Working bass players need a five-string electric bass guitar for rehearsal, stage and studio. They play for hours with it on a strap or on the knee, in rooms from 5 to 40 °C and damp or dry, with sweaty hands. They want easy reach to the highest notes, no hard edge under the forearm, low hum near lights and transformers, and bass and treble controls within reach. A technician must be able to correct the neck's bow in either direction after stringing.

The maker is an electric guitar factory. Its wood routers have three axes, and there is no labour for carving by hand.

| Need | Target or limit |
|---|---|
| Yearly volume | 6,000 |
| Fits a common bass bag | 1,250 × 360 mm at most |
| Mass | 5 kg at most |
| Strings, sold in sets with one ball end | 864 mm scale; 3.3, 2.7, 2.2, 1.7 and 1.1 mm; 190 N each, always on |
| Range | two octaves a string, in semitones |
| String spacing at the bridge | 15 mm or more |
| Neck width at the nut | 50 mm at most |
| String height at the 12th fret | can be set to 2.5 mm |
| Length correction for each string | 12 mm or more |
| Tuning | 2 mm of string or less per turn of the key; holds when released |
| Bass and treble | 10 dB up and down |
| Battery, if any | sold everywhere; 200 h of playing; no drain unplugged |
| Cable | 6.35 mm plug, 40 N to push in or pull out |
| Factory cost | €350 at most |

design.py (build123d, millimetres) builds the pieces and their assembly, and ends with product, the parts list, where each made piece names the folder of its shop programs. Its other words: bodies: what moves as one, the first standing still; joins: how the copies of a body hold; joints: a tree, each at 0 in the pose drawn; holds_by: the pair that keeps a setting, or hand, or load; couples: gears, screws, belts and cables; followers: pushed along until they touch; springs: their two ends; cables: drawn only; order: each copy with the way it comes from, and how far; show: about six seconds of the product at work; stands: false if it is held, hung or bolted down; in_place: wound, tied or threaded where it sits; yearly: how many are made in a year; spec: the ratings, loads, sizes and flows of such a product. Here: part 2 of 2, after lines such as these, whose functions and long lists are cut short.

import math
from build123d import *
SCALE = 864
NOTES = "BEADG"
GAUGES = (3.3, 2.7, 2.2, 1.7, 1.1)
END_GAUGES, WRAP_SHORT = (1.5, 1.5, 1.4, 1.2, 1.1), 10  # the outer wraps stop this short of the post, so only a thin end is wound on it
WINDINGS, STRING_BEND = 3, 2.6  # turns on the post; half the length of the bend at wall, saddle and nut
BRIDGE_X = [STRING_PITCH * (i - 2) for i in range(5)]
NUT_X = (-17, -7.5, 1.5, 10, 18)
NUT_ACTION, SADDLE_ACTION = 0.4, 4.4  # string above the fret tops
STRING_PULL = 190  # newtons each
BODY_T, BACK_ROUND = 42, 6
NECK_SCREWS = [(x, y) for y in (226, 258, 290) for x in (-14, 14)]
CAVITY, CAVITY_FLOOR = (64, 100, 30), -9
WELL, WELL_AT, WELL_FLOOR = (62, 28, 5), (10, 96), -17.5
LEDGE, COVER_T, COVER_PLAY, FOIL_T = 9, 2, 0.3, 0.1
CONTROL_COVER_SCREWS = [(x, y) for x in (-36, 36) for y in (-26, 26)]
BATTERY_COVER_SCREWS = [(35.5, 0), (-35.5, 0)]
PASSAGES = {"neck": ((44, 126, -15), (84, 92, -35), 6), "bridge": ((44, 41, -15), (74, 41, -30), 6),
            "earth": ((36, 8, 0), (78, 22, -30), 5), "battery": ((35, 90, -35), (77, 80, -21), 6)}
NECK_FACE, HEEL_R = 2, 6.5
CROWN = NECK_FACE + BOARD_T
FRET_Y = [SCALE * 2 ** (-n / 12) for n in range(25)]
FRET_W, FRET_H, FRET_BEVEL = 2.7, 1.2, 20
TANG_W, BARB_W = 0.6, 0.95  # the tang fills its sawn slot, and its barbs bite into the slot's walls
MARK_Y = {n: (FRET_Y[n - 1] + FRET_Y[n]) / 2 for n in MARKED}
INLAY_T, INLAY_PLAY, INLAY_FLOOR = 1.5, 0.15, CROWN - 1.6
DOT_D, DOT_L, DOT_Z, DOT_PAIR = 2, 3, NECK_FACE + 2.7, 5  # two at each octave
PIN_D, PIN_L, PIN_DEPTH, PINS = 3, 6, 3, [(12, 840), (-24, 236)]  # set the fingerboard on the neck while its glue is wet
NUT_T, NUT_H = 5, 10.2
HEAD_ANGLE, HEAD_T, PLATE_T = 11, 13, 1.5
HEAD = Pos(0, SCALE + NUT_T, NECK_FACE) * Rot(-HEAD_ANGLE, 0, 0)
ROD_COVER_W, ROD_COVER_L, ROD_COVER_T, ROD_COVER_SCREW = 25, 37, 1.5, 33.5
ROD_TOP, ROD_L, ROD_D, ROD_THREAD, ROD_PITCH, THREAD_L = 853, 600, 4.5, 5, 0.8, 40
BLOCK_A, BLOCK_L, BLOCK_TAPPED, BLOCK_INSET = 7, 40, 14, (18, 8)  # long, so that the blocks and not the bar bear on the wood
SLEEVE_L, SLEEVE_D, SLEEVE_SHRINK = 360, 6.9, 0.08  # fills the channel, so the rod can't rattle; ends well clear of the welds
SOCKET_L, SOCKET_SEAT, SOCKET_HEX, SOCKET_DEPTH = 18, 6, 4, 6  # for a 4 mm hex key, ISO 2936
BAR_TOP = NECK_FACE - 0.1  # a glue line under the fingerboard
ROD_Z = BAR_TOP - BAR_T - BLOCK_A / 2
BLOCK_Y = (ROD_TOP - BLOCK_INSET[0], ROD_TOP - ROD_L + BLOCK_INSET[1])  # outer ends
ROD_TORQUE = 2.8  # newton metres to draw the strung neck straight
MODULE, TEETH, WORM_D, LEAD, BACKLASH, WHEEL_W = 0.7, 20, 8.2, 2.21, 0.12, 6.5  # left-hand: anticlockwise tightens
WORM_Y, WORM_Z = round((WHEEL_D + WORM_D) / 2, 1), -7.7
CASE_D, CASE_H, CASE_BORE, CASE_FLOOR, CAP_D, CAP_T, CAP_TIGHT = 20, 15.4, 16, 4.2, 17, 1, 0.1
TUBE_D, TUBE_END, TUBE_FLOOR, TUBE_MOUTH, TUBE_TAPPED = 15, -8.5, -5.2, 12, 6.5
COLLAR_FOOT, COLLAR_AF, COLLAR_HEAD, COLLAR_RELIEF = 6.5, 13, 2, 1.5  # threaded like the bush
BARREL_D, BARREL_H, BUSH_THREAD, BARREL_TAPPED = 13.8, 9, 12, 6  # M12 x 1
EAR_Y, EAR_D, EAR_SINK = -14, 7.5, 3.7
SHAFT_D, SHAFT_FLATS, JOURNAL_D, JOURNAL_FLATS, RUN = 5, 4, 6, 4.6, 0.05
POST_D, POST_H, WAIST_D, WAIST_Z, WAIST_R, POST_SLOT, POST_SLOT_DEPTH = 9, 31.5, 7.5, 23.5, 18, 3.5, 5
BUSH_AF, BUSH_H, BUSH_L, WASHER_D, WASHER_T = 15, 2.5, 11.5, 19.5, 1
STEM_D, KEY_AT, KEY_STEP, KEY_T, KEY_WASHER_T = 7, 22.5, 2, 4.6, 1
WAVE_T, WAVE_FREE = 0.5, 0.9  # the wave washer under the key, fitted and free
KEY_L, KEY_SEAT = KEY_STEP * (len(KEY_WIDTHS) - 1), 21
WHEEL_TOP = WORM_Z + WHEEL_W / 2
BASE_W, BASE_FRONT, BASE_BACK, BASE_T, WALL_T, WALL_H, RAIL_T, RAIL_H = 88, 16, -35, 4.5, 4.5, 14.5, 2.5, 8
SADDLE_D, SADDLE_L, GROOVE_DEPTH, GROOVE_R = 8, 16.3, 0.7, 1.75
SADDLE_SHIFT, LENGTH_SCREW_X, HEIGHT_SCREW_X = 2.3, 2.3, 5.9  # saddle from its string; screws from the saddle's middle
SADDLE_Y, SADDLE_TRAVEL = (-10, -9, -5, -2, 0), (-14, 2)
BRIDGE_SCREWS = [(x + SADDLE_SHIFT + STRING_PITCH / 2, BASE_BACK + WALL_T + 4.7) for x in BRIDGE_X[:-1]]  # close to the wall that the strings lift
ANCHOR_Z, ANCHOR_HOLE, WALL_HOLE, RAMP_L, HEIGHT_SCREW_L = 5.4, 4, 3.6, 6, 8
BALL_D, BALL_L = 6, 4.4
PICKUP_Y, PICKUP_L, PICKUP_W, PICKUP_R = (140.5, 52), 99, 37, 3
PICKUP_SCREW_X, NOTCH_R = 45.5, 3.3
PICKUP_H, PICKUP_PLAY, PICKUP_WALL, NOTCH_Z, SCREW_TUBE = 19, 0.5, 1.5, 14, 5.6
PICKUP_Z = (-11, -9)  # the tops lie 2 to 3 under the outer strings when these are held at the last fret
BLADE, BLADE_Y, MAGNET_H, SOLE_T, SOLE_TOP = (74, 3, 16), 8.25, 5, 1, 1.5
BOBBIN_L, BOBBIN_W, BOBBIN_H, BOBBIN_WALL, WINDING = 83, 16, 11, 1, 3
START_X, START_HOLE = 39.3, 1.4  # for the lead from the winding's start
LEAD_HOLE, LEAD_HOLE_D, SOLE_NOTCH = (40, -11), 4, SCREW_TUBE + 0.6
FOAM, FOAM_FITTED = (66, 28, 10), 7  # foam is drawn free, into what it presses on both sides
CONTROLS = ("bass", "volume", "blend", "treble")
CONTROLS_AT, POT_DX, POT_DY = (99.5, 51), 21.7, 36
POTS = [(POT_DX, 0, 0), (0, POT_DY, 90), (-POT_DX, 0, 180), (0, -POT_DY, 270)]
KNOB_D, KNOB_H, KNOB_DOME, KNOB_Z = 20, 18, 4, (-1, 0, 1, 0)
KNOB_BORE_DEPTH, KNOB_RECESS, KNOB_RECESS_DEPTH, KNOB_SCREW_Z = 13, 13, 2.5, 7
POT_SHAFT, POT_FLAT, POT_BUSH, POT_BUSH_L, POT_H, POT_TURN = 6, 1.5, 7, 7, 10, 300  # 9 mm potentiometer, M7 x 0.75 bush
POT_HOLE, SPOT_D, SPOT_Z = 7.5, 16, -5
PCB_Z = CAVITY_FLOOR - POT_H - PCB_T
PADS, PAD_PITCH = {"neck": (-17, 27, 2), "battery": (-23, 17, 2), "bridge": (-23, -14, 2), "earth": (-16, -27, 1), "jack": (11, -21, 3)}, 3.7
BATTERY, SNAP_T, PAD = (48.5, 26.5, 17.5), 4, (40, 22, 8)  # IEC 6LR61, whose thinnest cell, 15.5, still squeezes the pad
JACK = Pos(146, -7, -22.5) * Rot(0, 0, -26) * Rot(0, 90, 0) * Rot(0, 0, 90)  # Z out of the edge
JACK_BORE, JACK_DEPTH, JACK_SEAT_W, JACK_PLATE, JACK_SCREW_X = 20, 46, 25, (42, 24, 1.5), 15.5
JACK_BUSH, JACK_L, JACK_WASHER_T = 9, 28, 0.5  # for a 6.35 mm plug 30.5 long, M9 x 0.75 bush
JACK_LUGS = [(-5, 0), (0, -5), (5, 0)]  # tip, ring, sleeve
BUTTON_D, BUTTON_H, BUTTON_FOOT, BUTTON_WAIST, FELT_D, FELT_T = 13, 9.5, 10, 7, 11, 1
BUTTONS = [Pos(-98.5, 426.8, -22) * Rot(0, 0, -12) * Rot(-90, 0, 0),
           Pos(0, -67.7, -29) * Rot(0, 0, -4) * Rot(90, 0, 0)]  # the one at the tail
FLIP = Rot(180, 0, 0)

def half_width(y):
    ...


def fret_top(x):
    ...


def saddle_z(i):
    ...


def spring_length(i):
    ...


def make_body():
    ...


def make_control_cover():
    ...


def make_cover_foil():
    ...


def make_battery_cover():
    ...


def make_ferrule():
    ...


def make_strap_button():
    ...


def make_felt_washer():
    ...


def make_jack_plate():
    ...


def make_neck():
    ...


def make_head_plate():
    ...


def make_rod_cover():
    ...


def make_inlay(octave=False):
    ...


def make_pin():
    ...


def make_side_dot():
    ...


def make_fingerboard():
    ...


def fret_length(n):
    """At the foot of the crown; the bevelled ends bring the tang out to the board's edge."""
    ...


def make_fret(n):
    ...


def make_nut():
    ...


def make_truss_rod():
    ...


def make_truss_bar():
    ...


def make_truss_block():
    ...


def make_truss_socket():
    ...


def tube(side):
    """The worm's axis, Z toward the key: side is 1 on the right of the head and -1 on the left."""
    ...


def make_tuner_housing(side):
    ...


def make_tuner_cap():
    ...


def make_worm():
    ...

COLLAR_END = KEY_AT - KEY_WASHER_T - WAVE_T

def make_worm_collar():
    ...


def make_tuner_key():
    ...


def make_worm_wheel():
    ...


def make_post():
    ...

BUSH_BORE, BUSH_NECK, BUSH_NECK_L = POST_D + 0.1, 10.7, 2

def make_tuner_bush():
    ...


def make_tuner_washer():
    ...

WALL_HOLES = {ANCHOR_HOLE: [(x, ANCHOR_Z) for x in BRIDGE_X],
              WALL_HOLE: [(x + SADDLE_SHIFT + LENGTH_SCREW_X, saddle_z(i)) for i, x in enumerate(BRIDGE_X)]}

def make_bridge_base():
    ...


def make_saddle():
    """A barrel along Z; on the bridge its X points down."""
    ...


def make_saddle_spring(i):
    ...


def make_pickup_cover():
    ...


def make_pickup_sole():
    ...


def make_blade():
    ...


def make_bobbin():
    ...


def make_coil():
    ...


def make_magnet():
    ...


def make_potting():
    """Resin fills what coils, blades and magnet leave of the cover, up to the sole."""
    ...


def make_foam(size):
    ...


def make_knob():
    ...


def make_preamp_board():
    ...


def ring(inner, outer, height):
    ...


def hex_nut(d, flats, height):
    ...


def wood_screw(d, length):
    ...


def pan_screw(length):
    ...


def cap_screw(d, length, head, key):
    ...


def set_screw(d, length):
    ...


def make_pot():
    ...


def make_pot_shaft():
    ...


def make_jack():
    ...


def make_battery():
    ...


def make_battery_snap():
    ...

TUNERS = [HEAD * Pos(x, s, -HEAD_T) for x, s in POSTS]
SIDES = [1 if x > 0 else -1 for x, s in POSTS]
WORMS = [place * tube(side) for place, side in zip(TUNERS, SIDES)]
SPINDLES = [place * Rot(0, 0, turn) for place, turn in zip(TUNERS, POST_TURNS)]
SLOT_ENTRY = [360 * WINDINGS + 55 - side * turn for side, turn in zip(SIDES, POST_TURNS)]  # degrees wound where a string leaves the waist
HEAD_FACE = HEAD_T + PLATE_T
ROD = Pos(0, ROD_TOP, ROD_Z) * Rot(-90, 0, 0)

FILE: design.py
FRETS = [Pos(0, y, CROWN) for y in FRET_Y]
DOT_Y = [y + side * DOT_PAIR / 2 for n, y in MARK_Y.items() for side in ((0,) if n % 12 else (-1, 1))]
DOTS = [Pos(-half_width(y), y, DOT_Z) * Rot(0, -90, 0) for y in DOT_Y]

SADDLES = [Pos(x + SADDLE_SHIFT, y, saddle_z(i)) for i, (x, y) in enumerate(zip(BRIDGE_X, SADDLE_Y))]
LENGTH_SCREWS = [Pos(x, BASE_BACK + 0.1, z) * Rot(90, 0, 0) for x, z in WALL_HOLES[WALL_HOLE]]
SPRINGS = [Pos(x, BASE_BACK + WALL_T, z) * Rot(-90, 0, 0) for x, z in WALL_HOLES[WALL_HOLE]]
BALLS = [Pos(x, BASE_BACK + 0.1 - BALL_D / 2, ANCHOR_Z) for x in BRIDGE_X]
PICKUPS = [Pos(0, y, z) for y, z in zip(PICKUP_Y, PICKUP_Z)]
PICKUP_FLOORS = [place * Pos(0, 0, SOLE_TOP - SOLE_T - FOAM_FITTED) for place in PICKUPS]
POLES = [place * Pos(0, y, SOLE_TOP) for place in PICKUPS for y in (-BLADE_Y, BLADE_Y)]
PICKUP_PILOTS = [floor * Pos(x, 0) for floor in PICKUP_FLOORS for x in (-PICKUP_SCREW_X, PICKUP_SCREW_X)]
POT_PLACES = [Pos(*CONTROLS_AT, CAVITY_FLOOR) * Pos(x, y) * Rot(0, 0, turn) for x, y, turn in POTS]
KNOBS = [Pos(*CONTROLS_AT, z) * Pos(x, y) for (x, y, turn), z in zip(POTS, KNOB_Z)]
SHAFTS = [Pos(*CONTROLS_AT, CAVITY_FLOOR) * Pos(x, y) for x, y, turn in POTS]
REAR_CAVITIES = [(CONTROLS_AT, CAVITY, CAVITY_FLOOR, COVER_T + FOIL_T), (WELL_AT, WELL, WELL_FLOOR, COVER_T)]
COVERS = [Pos(*at, -BODY_T) * FLIP for at in (CONTROLS_AT, WELL_AT)]
COVER_SCREWS = [cover * Pos(*at) for cover, screws in zip(COVERS, (CONTROL_COVER_SCREWS, BATTERY_COVER_SCREWS)) for at in screws]
CELL = Pos(WELL_AT[0] + 18, WELL_AT[1], COVER_T - BODY_T + BATTERY[2] / 2)
JACK_FACE, JACK_SHOULDER = JACK * Pos(0, 0, JACK_PLATE[2]), JACK * Pos(0, 0, -JACK_WASHER_T)
BASS = Pos(0, 0, 78.6) * Rot(90, 0, 0)


def each(places, piece, offset=Pos()):
    return [BASS * place * offset * piece for place in places]


if __name__ == "__main__":
    small_screw, long_screw = wood_screw(2.5, 12), wood_screw(4, 40)
    pot, pot_shaft = make_pot(), make_pot_shaft()
    assembly = Compound(children=[
        BASS * make_body(),  # Body-1
        BASS * make_neck(),  # Neck-1
        BASS * make_fingerboard(),  # Fingerboard-1
        BASS * HEAD * make_head_plate(),  # Head plate-1
        BASS * Pos(0, SCALE + NUT_T / 2, NECK_FACE) * make_nut(),  # Nut-1
        BASS * FRETS[1] * make_fret(1),  # Fret 01-1
        BASS * FRETS[2] * make_fret(2),  # Fret 02-1
        BASS * FRETS[3] * make_fret(3),  # Fret 03-1
        BASS * FRETS[4] * make_fret(4),  # Fret 04-1
        BASS * FRETS[5] * make_fret(5),  # Fret 05-1
        BASS * FRETS[6] * make_fret(6),  # Fret 06-1
        BASS * FRETS[7] * make_fret(7),  # Fret 07-1
        BASS * FRETS[8] * make_fret(8),  # Fret 08-1
        BASS * FRETS[9] * make_fret(9),  # Fret 09-1
        BASS * FRETS[10] * make_fret(10),  # Fret 10-1
        BASS * FRETS[11] * make_fret(11),  # Fret 11-1
        BASS * FRETS[12] * make_fret(12),  # Fret 12-1
        BASS * FRETS[13] * make_fret(13),  # Fret 13-1
        BASS * FRETS[14] * make_fret(14),  # Fret 14-1
        BASS * FRETS[15] * make_fret(15),  # Fret 15-1
        BASS * FRETS[16] * make_fret(16),  # Fret 16-1
        BASS * FRETS[17] * make_fret(17),  # Fret 17-1
        BASS * FRETS[18] * make_fret(18),  # Fret 18-1
        BASS * FRETS[19] * make_fret(19),  # Fret 19-1
        BASS * FRETS[20] * make_fret(20),  # Fret 20-1
        BASS * FRETS[21] * make_fret(21),  # Fret 21-1
        BASS * FRETS[22] * make_fret(22),  # Fret 22-1
        BASS * FRETS[23] * make_fret(23),  # Fret 23-1
        BASS * FRETS[24] * make_fret(24),  # Fret 24-1
        *each([Pos(0, y, INLAY_FLOOR) for n, y in MARK_Y.items() if n != 12], make_inlay()),  # Inlay
        BASS * Pos(0, MARK_Y[12], INLAY_FLOOR) * make_inlay(octave=True),  # Octave inlay-1
        *each(DOTS, make_side_dot()),  # Side dot
        *each([Pos(x, y, NECK_FACE - PIN_L / 2 - 0.5) for x, y in PINS], make_pin()),  # Locating pin
        BASS * ROD * make_truss_rod(),  # Truss rod-1
        BASS * ROD * Pos(0, 0, -(ROD_L + SLEEVE_L) / 2) * ring(ROD_D - SLEEVE_SHRINK, SLEEVE_D, SLEEVE_L),  # Rod sleeve-1
        BASS * ROD * Pos(0, 0, -SOCKET_SEAT) * make_truss_socket(),  # Truss socket-1
        BASS * Pos(0, BLOCK_Y[0], ROD_Z) * Rot(-90, 0, 0) * make_truss_block(),  # Left-hand block-1
        BASS * Pos(0, BLOCK_Y[1], ROD_Z) * Rot(90, 0, 0) * make_truss_block(),  # Right-hand block-1
        BASS * Pos(0, sum(BLOCK_Y) / 2, BAR_TOP) * make_truss_bar(),  # Truss bar-1
        BASS * HEAD * Pos(0, 0, PLATE_T) * make_rod_cover(),  # Rod cover-1
        BASS * HEAD * Pos(0, ROD_COVER_SCREW, PLATE_T + ROD_COVER_T) * small_screw,  # Rod cover screw-1
        *each([Pos(x, y, -BODY_T) * FLIP for x, y in NECK_SCREWS], make_ferrule()),  # Ferrule
        *each([Pos(x, y, -BODY_T) * FLIP for x, y in NECK_SCREWS], long_screw),  # Neck screw
        *each(TUNERS[:2], make_tuner_housing(-1)),  # Left tuner housing
        *each(TUNERS[2:], make_tuner_housing(1)),  # Tuner housing
        *each(TUNERS, make_tuner_cap(), Pos(0, 0, -CASE_H)),  # Tuner cap
        *each(TUNERS, small_screw, Pos(0, EAR_Y, WORM_Z + EAR_SINK) * FLIP),  # Tuner screw
        *each(TUNERS, make_tuner_washer(), Pos(0, 0, HEAD_FACE)),  # Tuner washer
        *each(TUNERS, make_tuner_bush(), Pos(0, 0, HEAD_FACE + WASHER_T)),  # Tuner bush
        *each(SPINDLES, make_post()),  # Post
        *each(SPINDLES, make_worm_wheel(), Pos(0, 0, WORM_Z)),  # Worm wheel
        *each(SPINDLES, ring(3.2, 7, 0.5), Pos(0, 0, WHEEL_TOP - WHEEL_W) * FLIP),  # Wheel washer
        *each(SPINDLES, pan_screw(6), Pos(0, 0, WHEEL_TOP - WHEEL_W - 0.5) * FLIP),  # Wheel screw, thread lock
        *each(WORMS, make_worm()),  # Worm
        *each(WORMS, make_worm_collar()),  # Worm collar
        *each(WORMS, ring(SHAFT_D + 0.2, STEM_D + 0.5, WAVE_T), Pos(0, 0, COLLAR_END)),  # Wave washer
        *each(WORMS, ring(SHAFT_D + 0.1, STEM_D + 0.5, KEY_WASHER_T), Pos(0, 0, KEY_AT - KEY_WASHER_T)),  # Key washer
        *each(WORMS, make_tuner_key(), Pos(0, 0, KEY_AT)),  # Tuner key
        *each(WORMS, cap_screw(2.5, 20, 4.5, 2), Pos(0, 0, KEY_AT + KEY_SEAT)),  # Key screw, thread lock
        BASS * make_bridge_base(),  # Bridge base-1
        *each([Pos(x, y, BASE_T) for x, y in BRIDGE_SCREWS], wood_screw(4, 30)),  # Bridge screw
        *each(SADDLES, make_saddle(), Rot(0, 90, 0)),  # Saddle
        *each([Pos(x + SADDLE_SHIFT + side * HEIGHT_SCREW_X, y, BASE_T + HEIGHT_SCREW_L) for x, y in zip(BRIDGE_X, SADDLE_Y) for side in (-1, 1)], set_screw(3, HEIGHT_SCREW_L)),  # Height screw
        *each(LENGTH_SCREWS, pan_screw(40)),  # Length screw
        BASS * SPRINGS[0] * make_saddle_spring(0),  # Saddle spring B-1
        BASS * SPRINGS[1] * make_saddle_spring(1),  # Saddle spring E-1
        BASS * SPRINGS[2] * make_saddle_spring(2),  # Saddle spring A-1
        BASS * SPRINGS[3] * make_saddle_spring(3),  # Saddle spring D-1
        BASS * SPRINGS[4] * make_saddle_spring(4),  # Saddle spring G-1
        *each(BALLS, ring(2.4, BALL_D, BALL_L), Pos(0, 0, -BALL_L / 2)),  # Ball end
        *each(PICKUPS, make_pickup_cover()),  # Pickup cover
        *each(PICKUPS, make_pickup_sole(), Pos(0, 0, SOLE_TOP - SOLE_T)),  # Pickup sole
        *each(PICKUPS, make_magnet(), Pos(0, 0, SOLE_TOP)),  # Magnet
        *each(POLES, make_blade()),  # Pole blade
        *each(POLES, make_bobbin(), Pos(0, 0, MAGNET_H)),  # Bobbin

        *each(POLES, make_coil(), Pos(0, 0, MAGNET_H)),  # Coil
        *each(PICKUPS, make_potting()),  # Potting
        *each(PICKUPS, make_foam(FOAM), Pos(0, 0, SOLE_TOP - SOLE_T + (FOAM[2] - FOAM_FITTED) / 2)),  # Pickup foam
        *each([place * Pos(x, 0, NOTCH_Z) for place in PICKUPS for x in (-PICKUP_SCREW_X, PICKUP_SCREW_X)], wood_screw(2.5, 32)),  # Pickup screw
        BASS * Pos(*CONTROLS_AT, PCB_Z) * make_preamp_board(),  # Preamp board-1
        *each(POT_PLACES[1:2], pot),  # Volume pot
        *each(POT_PLACES[:1] + POT_PLACES[2:], pot),  # Centre pot
        *each(SHAFTS[1:2], pot_shaft),  # Volume pot shaft
        *each(SHAFTS[:1] + SHAFTS[2:], pot_shaft),  # Centre pot shaft
        *each(SHAFTS, ring(POT_BUSH + 0.2, 12, 0.5), Pos(0, 0, SPOT_Z - CAVITY_FLOOR)),  # Pot washer
        *each(SHAFTS, hex_nut(POT_BUSH, 10, 2), Pos(0, 0, SPOT_Z - CAVITY_FLOOR + 0.5)),  # Pot nut
        *each(KNOBS, make_knob()),  # Knob
        *each(KNOBS, set_screw(4, 8), Pos(0, -POT_FLAT - 8, KNOB_SCREW_Z) * Rot(90, 0, 0)),  # Knob screw
        BASS * JACK * make_jack_plate(),  # Jack plate-1
        BASS * JACK_SHOULDER * make_jack(),  # Jack-1
        BASS * JACK_SHOULDER * ring(JACK_BUSH + 0.3, 14, JACK_WASHER_T),  # Jack lock washer-1
        BASS * JACK_FACE * hex_nut(JACK_BUSH, 12, 2),  # Jack nut-1
        *each([JACK_FACE * Pos(x, 0) for x in (-JACK_SCREW_X, JACK_SCREW_X)], small_screw),  # Jack plate screw
        BASS * CELL * make_battery(),  # Battery-1
        BASS * CELL * make_battery_snap(),  # Battery snap-1
        BASS * CELL * Pos(-BATTERY[0] / 2, 0, (WELL_FLOOR - CELL.position.Z + BATTERY[2] / 2 + PAD[2]) / 2) * make_foam(PAD),  # Battery pad-1
        BASS * COVERS[0] * make_control_cover(),  # Control cover-1
        BASS * COVERS[0] * Pos(0, 0, -COVER_T) * make_cover_foil(),  # Cover foil-1
        BASS * COVERS[1] * make_battery_cover(),  # Battery cover-1
        *each(COVER_SCREWS, small_screw),  # Cover screw
        *each(BUTTONS, make_felt_washer()),  # Felt washer
        *each(BUTTONS, make_strap_button(), Pos(0, 0, FELT_T)),  # Strap button
        *each(BUTTONS, long_screw, Pos(0, 0, FELT_T + BUTTON_H)),  # Button screw
    ])


# The product

def point(place, *offset):
    return [round(v, 3) for v in (BASS * place * Pos(*offset)).position]


def axis(place, direction=(0, 0, 1)):
    return [round(v, 5) for v in (BASS * place * Pos(*direction)).position - (BASS * place).position]


def copies(name, count, first=1):
    return [f"{name}-{n}" for n in range(first, first + count)]


def put(names, place=Pos(), travel=30):
    """An assembly step: the copies come down the Z axis of that place."""
    return {"put": [names] if isinstance(names, str) else names, "from": axis(place), "travel": travel}


def made(name, material, finish, **more):
    return name, {"folder": name.lower().replace(" ", "_").replace("-", "_"), "material": material, "finish": finish, **more}


def bought(name, what, finish, **more):
    return name, {"bought": what, "finish": finish, **more}


def thread(male, d, pitch, z0, z1, place=Pos()):
    start, end = ([round(v, 3) for v in (place * Pos(0, 0, z)).position] for z in (z0, z1))
    return {"male": male, "d": d, "pitch": pitch, "from": start, "to": end}


def cable(d, finish, points, bend=1.5):
    """Straight runs between the points, with a short bend at each."""
    points = [Vector(p) for p in points]
    runs = [(b - a).normalized() * min(bend, (b - a).length / 3) for a, b in zip(points, points[1:])]
    through = [["frame", point(Pos(p)), axis(Pos(), run.normalized())]
               for i, run in enumerate(runs) for p in (points[i] + run * (i > 0), points[i + 1] - run * (i < len(runs) - 1))]
    return {"d": d, "finish": finish, "through": through}


def string_run(i, d, short=0):
    """From the ball end over saddle and nut, to so far short of the post. The break over the saddle moves with it."""
    r, post = GAUGES[i] / 2, winding(i, 0)
    nut = Vector(NUT_X[i], SCALE, fret_top(NUT_X[i]) + NUT_ACTION + r)
    run = cable(d, "nickel", [BALLS[i].position, (BRIDGE_X[i], BASE_BACK + WALL_T + 0.5, ANCHOR_Z),
                              (BRIDGE_X[i], SADDLE_Y[i] - STRING_BEND, saddle_z(i) + SADDLE_D / 2 - GROOVE_DEPTH + r),
                              nut, post + (nut - post).normalized() * short], STRING_BEND)
    for stop in run["through"][3:5]:
        stop[0] = f"saddle {NOTES[i]}"
    return run


def winding(i, turn):
    """The string's end after so many degrees: close turns up the post's waist, then half a circle through the slot to the middle."""
    r, side = END_GAUGES[i] / 2, -SIDES[i]
    z = POST_H - POST_SLOT_DEPTH + r - max(SLOT_ENTRY[i] - turn, 0) / 360 * (END_GAUGES[i] + 0.1)
    radius = WAIST_D / 2 + WAIST_R - math.sqrt((WAIST_R - r) ** 2 - (z - WAIST_Z) ** 2) + 0.1
    curl = math.cos(math.radians(max(turn - SLOT_ENTRY[i], 0)))
    return (TUNERS[i] * Rot(0, 0, side * turn) * Pos(side * radius * curl, 0, z)).position


def string(i):
    """The core with its first wrap, from the ball end to the post."""
    wire = string_run(i, END_GAUGES[i])
    wire["through"] += [["frame", point(Pos(winding(i, turn))), axis(Pos(), (winding(i, turn + 1) - winding(i, turn - 1)).normalized())]
                        for turn in range(SLOT_ENTRY[i] + 90, 15, -30)[::-1]]
    wire["through"][-1][0] = f"post {NOTES[i]}"
    return wire


def pad(name, n, rise=0):
    x, y, count = PADS[name]
    return Vector(CONTROLS_AT[0] + x + n * PAD_PITCH, CONTROLS_AT[1] + y, PCB_Z - rise)


def lead(name, n, finish, *start):
    """A wire from its part through the passage to its pad on the back of the board."""
    mouth, end, d = PASSAGES[name]
    beside = Vector(end).sub(mouth).cross(Vector(0, 0, 1)).normalized() * (n - (PADS[name][2] - 1) / 2) * 1.4
    return cable(1.2, finish, [*start, Vector(mouth) + beside + Vector(end).sub(mouth) * 0.03, Vector(end) + beside, pad(name, n, 6), pad(name, n)])


def coil_start(pole):
    """On the winding, then out through the bobbin's flange."""
    return [(pole * Pos(-START_X, 0, MAGNET_H + z)).position for z in (BOBBIN_WALL + 0.5, -2)]


def coil_end(pole):
    """On the winding at the other end of the bobbin, then just outside it."""
    return [(pole * Pos(BOBBIN_L / 2 + out, 0, MAGNET_H + BOBBIN_H / 3)).position for out in (-0.3, 1)]


WIRE = ("red rubber", "black rubber", "white rubber")
# Each end of a winding is soldered to a stranded lead that is taped down on the coil. The two starts are joined, so the coils work against each other
LEADS = [  # a pickup's two wires are one screened lead, earthed on the sole
    *[cable(0.8, WIRE[2], coil_start(POLES[k]) + coil_start(POLES[k + 1])[::-1]) for k in (0, 2)],
    *[lead(name, n, WIRE[n], *coil_end(POLES[2 * k + n]),
           *[(PICKUPS[k] * Pos(LEAD_HOLE[0] + n * 1.4 - 0.7, LEAD_HOLE[1], z)).position for z in (MAGNET_H, -1.5)])
      for k, name in enumerate(("neck", "bridge")) for n in range(2)],
    # The battery's leads lie in a loop, so that it can be lifted out
    *[lead("battery", n, WIRE[n], *[(CELL * Pos(*p)).position for p in (
        (SNAP_T + 0.5, 6.35 - 12.7 * n, 0), (7 + 2 * n, -6, 8), (7 + 2 * n, 11, 8), (7 + 2 * n, 11, -6), (7 + 2 * n, 0, -6))]) for n in range(2)],
    lead("earth", 0, WIRE[1], PASSAGES["earth"][0]),
    *[cable(1.2, WIRE[2 - n], [(JACK_SHOULDER * Pos(x, y, -JACK_L - 5)).position, (JACK * Pos(x, y - 2, -JACK_DEPTH + 6)).position, pad("jack", n, 6), pad("jack", n)])
      for n, (x, y) in enumerate(JACK_LUGS)]]

DARK, SMOKE, BLACK = "#3c3c40 chrome", "#8c8c90 chrome", "black plastic"
BRASS, STEEL, ALLOY = "brass C360", "mild steel S235", "alloy steel 42CrMo4"
WHEEL_SCREW, KEY_SCREW = "Wheel screw, thread lock", "Key screw, thread lock"
HOUSINGS = [*copies("Left tuner housing", 2), *copies("Tuner housing", 3)]
FRET_NAMES = [f"Fret {n:02d}" for n in range(1, 25)]
POT_NAMES = ["Centre pot-1", "Volume pot-1", "Centre pot-2", "Centre pot-3"]
SHAFT_NAMES = [name.replace("-", " shaft-") for name in POT_NAMES]
VOLUME_POT, CENTRE_POT = "9 mm potentiometer 100k log, M7 bush", "9 mm potentiometer 100k linear, centre detent, M7 bush"
FIVE, ALONG = list(enumerate(NOTES)), Rot(-90, 0, 0)
SADDLE_RANGES = [[end - y for end in SADDLE_TRAVEL] for y in SADDLE_Y]


def tuner_steps(i):
    """Worm and wheel are packed with grease before the cap goes on."""
    n, place = i + 1, TUNERS[i]
    return [{"group": f"tuner {n}", "steps": [
        {"put": [HOUSINGS[i]]}, put(f"Post-{n}", place), put(f"Worm wheel-{n}", place * FLIP),
        put(f"Wheel washer-{n}", place * FLIP), put(f"{WHEEL_SCREW}-{n}", place * FLIP),
        {**put(f"Worm-{n}", WORMS[i], 30), "lead": -LEAD, "at": point(WORMS[i])},
        *[put(f"{name}-{n}", WORMS[i]) for name in ("Worm collar", "Wave washer", "Key washer", "Tuner key", KEY_SCREW)],
        put(f"Tuner cap-{n}", place * FLIP)]}, put(f"@tuner {n}", place * FLIP, 45)]


def pickup_steps(n):
    """Built face down in its cover, then potted."""
    poles = (2 * n - 1, 2 * n)
    return [*[{"group": f"coil {k}", "steps": [{"put": [f"Bobbin-{k}"]}, {"put": [f"Coil-{k}"], "in_place": "wound"}, put(f"Pole blade-{k}", FLIP)]} for k in poles],
            {"group": f"pickup {n}", "steps": [{"put": [f"Pickup cover-{n}"]}, *[put(f"@coil {k}", FLIP) for k in poles],
                                               put(f"Magnet-{n}", FLIP), {"put": [f"Potting-{n}"], "in_place": "poured"},
                                               put(f"Pickup sole-{n}", FLIP), put(f"Pickup foam-{n}", FLIP)]},
            put(f"@pickup {n}")]


def saddle_steps(i):
    return [{"group": f"saddle {i + 1}", "steps": [{"put": [f"Saddle-{i + 1}"]}, put(copies("Height screw", 2, 2 * i + 1))]},
            put(f"@saddle {i + 1}"), put(f"Saddle spring {NOTES[i]}-1"), put(f"Length screw-{i + 1}", LENGTH_SCREWS[i], 45)]


product = {
    "name": "Five-string electric bass",
    "yearly": 6000,
    "pieces": dict([
        made("Body", "mahogany", "#5a1f22 paint"),
        made("Neck", "maple", "maple"), made("Fingerboard", "rosewood", "rosewood"), made("Head plate", "maple", "#2b2f38 paint"),
        made("Nut", "PPS-GF40", BLACK),
        made("Inlay", "acrylic", "white plastic"), made("Octave inlay", "acrylic", "white plastic"), made("Side dot", "ABS", "white plastic"),
        # Rod and socket are of bar that is sold quenched and tempered; the threads at the socket's end are left-hand
        made("Truss rod", ALLOY, "steel", threads=[thread(True, ROD_THREAD, ROD_PITCH, z, z - THREAD_L) for z in (0, THREAD_L - ROD_L)]),
        made("Truss bar", "structural steel S355", "steel"), made("Truss socket", ALLOY, "steel"),
        *[made(f"{hand}-hand block", STEEL, "steel", threads=[thread(False, ROD_THREAD, ROD_PITCH, -BLOCK_TAPPED, 0)]) for hand in ("Right", "Left")],
        made("Rod cover", "ABS", BLACK), made("Control cover", "ABS", BLACK), made("Battery cover", "ABS", BLACK),
        made("Cover foil", "aluminium 1050-H14", "aluminium"),  # closes the screen of conductive paint, which the potentiometers' cases earth
        made("Ferrule", BRASS, DARK), made("Strap button", BRASS, DARK), made("Felt washer", "felt", "black felt"),
        *[made(name, "zinc", SMOKE, threads=[thread(False, BUSH_THREAD, 1, BARREL_H - BARREL_TAPPED, BARREL_H),
                                             thread(False, BUSH_THREAD, 1, TUBE_MOUTH - TUBE_TAPPED, TUBE_MOUTH, tube(side))])
          for name, side in (("Tuner housing", 1), ("Left tuner housing", -1))],
        made("Tuner bush", BRASS, SMOKE, threads=[thread(True, BUSH_THREAD, 1, -BUSH_L, -BUSH_NECK_L)]),
        made("Tuner cap", "steel DC01", SMOKE), made("Tuner key", "zinc", SMOKE), made("Tuner washer", "steel DC01", SMOKE), made("Post", BRASS, SMOKE),
        made("Worm", "free-cutting steel 11SMnPb30", "nickel"), made("Worm wheel", BRASS, "brass"),
        made("Worm collar", BRASS, SMOKE, threads=[thread(True, BUSH_THREAD, 1, COLLAR_FOOT, TUBE_MOUTH - COLLAR_RELIEF)]),
        made("Bridge base", "brass", DARK), made("Saddle", BRASS, DARK),  # the base is cast by lost wax: zinc would creep under the strings
        *[made(f"Saddle spring {note}", "stainless steel 304", "stainless steel") for note in NOTES],
        made("Pickup cover", "ABS", BLACK), made("Pickup sole", "brass C260", "brass"), made("Bobbin", "PBT-GF30", BLACK),
        made("Pole blade", "steel DC01", "zinc steel"), made("Pickup foam", "foam", "black foam"), made("Battery pad", "foam", "black foam"),
        made("Preamp board", "FR4", "green plastic"), made("Knob", BRASS, DARK), made("Jack plate", "steel DC01", DARK),
        *[bought(name, "WOOD 2.5x12", "blackened steel") for name in ("Rod cover screw", "Tuner screw", "Jack plate screw", "Cover screw")],
        *[bought(name, "WOOD 4x40", DARK) for name in ("Neck screw", "Button screw")],
        bought("Bridge screw", "WOOD 4x30", DARK), bought("Pickup screw", "WOOD 2.5x32", "blackened steel"),
        bought("Wheel washer", "ISO7089 M3", "zinc steel"), bought(WHEEL_SCREW, "ISO7045 M3x6", "zinc steel"),
        bought(KEY_SCREW, "ISO4762 M2.5x20", DARK),
        bought("Length screw", "pan head machine screw M3 x 40, fully threaded", DARK, material="steel", threads=[thread(True, 3, 0.5, 0, -40)]),
        bought("Locating pin", f"ISO2338 {PIN_D}x{PIN_L}", "steel"),
        bought("Height screw", f"ISO4026 M3x{HEIGHT_SCREW_L}", "blackened steel"), bought("Knob screw", "ISO4026 M4x8", "blackened steel"),
        bought("Key washer", "nylon washer 5.1 x 7.5 x 1", "white plastic", material="PA6"),
        bought("Wave washer", f"wave washer 5.2 x 7.5, {WAVE_FREE} free", "steel", material="spring steel", flexible=True),  # drawn flat
        bought("Rod sleeve", "medium-wall polyolefin heat-shrink sleeve 9/3", "blue plastic", material="LDPE", flexible=True),
        *[bought(name, f"curved fret wire {FRET_W} x {FRET_H}, tang {TANG_W}, {BARB_W} over the barbs, {fret_length(n)} long", "nickel", material="nickel silver")
          for n, name in enumerate(FRET_NAMES, 1)],
        bought("Ball end", "ball end of a bass string", "brass", material="brass"),  # twisted into its string, whose pull holds it on the bridge
        bought("Magnet", "ferrite bar magnet 70 x 13.5 x 5", "dark grey plastic", material="ferrite", grams=23),
        bought("Potting", "epoxy potting resin", BLACK, material="resin"),
        bought("Coil", "enamelled copper wire 0.063 mm, 4000 turns", "copper", material="copper", grams=20),
        *[bought(name, what, "zinc steel", grams=6, threads=[thread(True, POT_BUSH, 0.75, 0, POT_BUSH_L)])
          for name, what in (("Volume pot", VOLUME_POT), ("Centre pot", CENTRE_POT))],
        bought("Volume pot shaft", VOLUME_POT, "aluminium", grams=2), bought("Centre pot shaft", CENTRE_POT, "aluminium", grams=2),
        bought("Pot washer", "washer 7.2 x 12 x 0.5", "zinc steel", material="steel"),
        bought("Pot nut", "panel nut M7 x 0.75", "zinc steel", material="steel", threads=[thread(False, POT_BUSH, 0.75, 0, 2)]),
        bought("Jack", "6.35 mm stereo jack socket, M9 bush", "nickel", grams=12, threads=[thread(True, JACK_BUSH, 0.75, 0, 4.5)]),
        bought("Jack lock washer", "toothed lock washer 9.3 x 14 x 0.5", "zinc steel", material="steel"),
        bought("Jack nut", "panel nut M9 x 0.75", DARK, material="steel", threads=[thread(False, JACK_BUSH, 0.75, 0, 2)]),
        bought("Battery", "9 V battery 6LR61", "dark grey paint", grams=46), bought("Battery snap", "9 V battery snap with leads", BLACK, grams=2)]),
    "bodies": {
        "frame": ["Body-1"],  # two screws also set each pickup 1.5 higher or 2 lower on its foam
        "truss rod": ["Truss rod-1", "Truss socket-1", "Rod sleeve-1"],
        **{f"{body} {note}": [f"{name}-{i + 1}" for name in names] for i, note in FIVE for body, names in (
            ("key", ("Worm", "Tuner key", KEY_SCREW, "Key washer")), ("post", ("Post", "Worm wheel", "Wheel washer", WHEEL_SCREW)),
            ("length screw", ("Length screw",)))},
        # The height screws also turn and set a saddle 1.5 higher or lower, while its length screw tilts in the wall
        **{f"saddle {note}": [f"Saddle-{i + 1}", *copies("Height screw", 2, 2 * i + 1)] for i, note in FIVE},
        **{f"{name} knob": [SHAFT_NAMES[i], f"Knob-{i + 1}", f"Knob screw-{i + 1}"] for i, name in enumerate(CONTROLS)}},
    "joins": [
        # Board and head plate are glued on bare wood, the plate set by plugs in two tuner holes; then edges and inlays are sanded flush and the neck is sprayed
        *[[name, "Neck-1", "glue"] for name in ("Fingerboard-1", "Head plate-1", "Nut-1", *copies("Locating pin", 2))],
        *[[name, "Fingerboard-1", "glue"] for name in (*copies("Inlay", 9), "Octave inlay-1", *copies("Side dot", len(DOTS)))],
        *[[f"{name}-1", "Fingerboard-1", "glue"] for name in FRET_NAMES],  # pressed in on their barbs, with gel glue
        ["Right-hand block-1", "Truss bar-1", "weld"], ["Left-hand block-1", "Truss bar-1", "weld"], ["Truss socket-1", "Truss rod-1", "weld"],  # TIG, dressed flush; the socket with preheat
        ["Rod sleeve-1", "Truss rod-1", "press"],  # shrunk on
        ["Right-hand block-1", "Neck-1", "glue"], ["Left-hand block-1", "Neck-1", "glue"],  # down on the channel's floor, with silicone at their sides
        *[[f"Tuner cap-{n}", housing, "press"] for n, housing in enumerate(HOUSINGS, 1)],
        *[[f"{name}-{n}", f"Potting-{n}", "glue"] for n in (1, 2) for name in ("Pickup cover", "Magnet", "Pickup sole")],
        *[[f"{name}-{k}", f"Potting-{(k + 1) // 2}", "glue"] for k in range(1, 5) for name in ("Bobbin", "Pole blade")],
        *[[f"Pickup foam-{n}", f"Pickup sole-{n}", "glue"] for n in (1, 2)], ["Cover foil-1", "Control cover-1", "glue"],
        *[[f"Coil-{k}", f"Bobbin-{k}", "linked"] for k in range(1, 5)],
        *[[name, "Preamp board-1", "solder"] for name in POT_NAMES],
        ["Battery pad-1", "Body-1", "glue"], ["Battery snap-1", "Battery-1", "press"]],  # two press studs, pulled off by hand

    "joints": [
        {"name": "truss rod", "type": "screw", "on": "frame", "moves": "truss rod", "at": point(ROD), "axis": axis(ROD), "pitch": ROD_PITCH, "range": [-360, 360]},
        *[{"name": f"key {note}", "type": "hinge", "on": "frame", "moves": f"key {note}", "at": point(WORMS[i]), "axis": axis(WORMS[i])} for i, note in FIVE],
        *[{"name": f"post {note}", "type": "hinge", "on": "frame", "moves": f"post {note}", "at": point(TUNERS[i]), "axis": axis(TUNERS[i])} for i, note in FIVE],
        *[{"name": f"saddle {note}", "type": "slide", "on": "frame", "moves": f"saddle {note}", "at": point(SADDLES[i]),
           "axis": axis(ALONG), "range": SADDLE_RANGES[i]} for i, note in FIVE],
        *[{"name": f"length screw {note}", "type": "screw", "on": f"saddle {note}", "moves": f"length screw {note}", "at": point(LENGTH_SCREWS[i]),
           "axis": axis(ALONG), "pitch": 0.5, "range": [-720 * end for end in SADDLE_RANGES[i][::-1]]} for i, note in FIVE],
        *[{"name": name, "type": "hinge", "on": "frame", "moves": f"{name} knob", "at": point(SHAFTS[i]), "axis": axis(Pos()),
           "range": [-POT_TURN / 2, POT_TURN / 2], "holds_by": [SHAFT_NAMES[i], POT_NAMES[i]]} for i, name in enumerate(CONTROLS)]],
    "couples": [
        *[{"follows": f"post {note}", "drive": f"key {note}", "ratio": -SIDES[i] / TEETH,
           "between": [f"Worm wheel-{i + 1}", f"Worm-{i + 1}"]} for i, note in FIVE]],
    "followers": [{"joint": f"saddle {note}", "between": [f"Length screw-{i + 1}", "Bridge base-1"], "toward": 1} for i, note in FIVE],
    "springs": [{"copy": f"Saddle spring {note}-1", "from": ["frame", point(SPRINGS[i])],
                 "to": [f"saddle {note}", point(SPRINGS[i], 0, 0, spring_length(i))]} for i, note in FIVE],
    # A string winds on its post, three turns from slack to pitch, and its tension ends the turning
    "cables": [*[string(i) for i, note in FIVE], *LEADS,
               *[string_run(i, GAUGES[i], WRAP_SHORT) for i, note in FIVE if GAUGES[i] > END_GAUGES[i]]],  # the strings' outer wraps
    "order": [  # wires are laid with their parts, the earth wire before the bridge, and the strings go on with their ball ends
        {"put": ["Body-1"]},
        {"group": "truss", "steps": [
            {"put": ["Truss rod-1"]}, put("Left-hand block-1", ROD, 65), put("Truss socket-1", ROD),
            {"put": ["Rod sleeve-1"], "in_place": "threaded"},  # slid on wide, then shrunk
            put("Right-hand block-1", ROD * FLIP, 55), put("Truss bar-1")]},
        {"group": "neck", "steps": [
            {"put": ["Neck-1"]}, put("@truss"), put(copies("Locating pin", 2)), put("Fingerboard-1"), put("Head plate-1", HEAD),
            put([*copies("Inlay", 9), "Octave inlay-1"]), put(copies("Side dot", len(DOTS)), DOTS[0]),
            put([f"{name}-1" for name in FRET_NAMES]), put("Nut-1"),
            *[step for i, note in FIVE for step in tuner_steps(i)],
            put(copies("Tuner washer", 5), HEAD), put(copies("Tuner bush", 5), HEAD), put(copies("Tuner screw", 5), HEAD * FLIP),
            put("Rod cover-1", HEAD), put("Rod cover screw-1", HEAD)]},
        put("@neck", travel=40), put(copies("Ferrule", 6), FLIP), put(copies("Neck screw", 6), FLIP, 45),
        put("Bridge base-1"), put(copies("Bridge screw", len(BRIDGE_SCREWS)), travel=45), *[step for i, note in FIVE for step in saddle_steps(i)],
        *pickup_steps(1), *pickup_steps(2), put(copies("Pickup screw", 4), travel=40),
        {"group": "preamp", "steps": [{"put": ["Preamp board-1"]}, *[put([pot, shaft]) for pot, shaft in zip(POT_NAMES, SHAFT_NAMES)]]},
        put("@preamp", FLIP, 60), put(copies("Pot washer", 4)), put(copies("Pot nut", 4)), put(copies("Knob", 4)),
        *[put(name, Rot(90, 0, 0), 9) for name in copies("Knob screw", 4)],
        {"group": "jack", "steps": [{"put": ["Jack plate-1"]}, put("Jack lock washer-1", JACK * FLIP), put("Jack-1", JACK * FLIP), put("Jack nut-1", JACK)]},
        put("@jack", JACK, 35), put(copies("Jack plate screw", 2), JACK),
        {"group": "battery", "steps": [{"put": ["Battery-1"]}, put("Battery snap-1", Rot(0, 90, 0))]},
        put("Battery pad-1", FLIP), put("@battery", FLIP), put("Battery cover-1", FLIP),
        {"group": "cover", "steps": [{"put": ["Control cover-1"]}, put("Cover foil-1")]}, put("@cover", FLIP), put(copies("Cover screw", 6), FLIP),
        *[put(f"{name}-{n + 1}", place, 45) for n, place in enumerate(BUTTONS) for name in ("Felt washer", "Strap button", "Button screw")],
        put(copies("Ball end", 5), Rot(90, 0, 0))],
    "show": [{"move": {f"key {note}": 540 for note in NOTES}, "seconds": 2.5},
             {"move": {"length screw G": 2880, "length screw B": -2880}, "seconds": 1.5},
             {"move": {"volume": -140, "blend": 60, "bass": -90, "treble": 90}, "seconds": 2}],
    "stands": False,
    "spec": {"size": [318, None, 1122], "grams": 4110, "volts": 9,
             "loads": [{"on": "Neck-1", "newtons": 5 * STRING_PULL, "way": axis(ALONG * FLIP), "at": point(Pos(0, SCALE, fret_top(0) + 1.5))},
                       {"on": "Bridge base-1", "newtons": 5 * STRING_PULL, "way": axis(ALONG), "at": point(Pos(0, BASE_BACK, ANCHOR_Z))},
                       {"joint": "truss rod", "newton_metres": ROD_TORQUE},
                       {"joint": "post B", "newton_metres": STRING_PULL * (WAIST_D + GAUGES[0]) / 2000}]}}
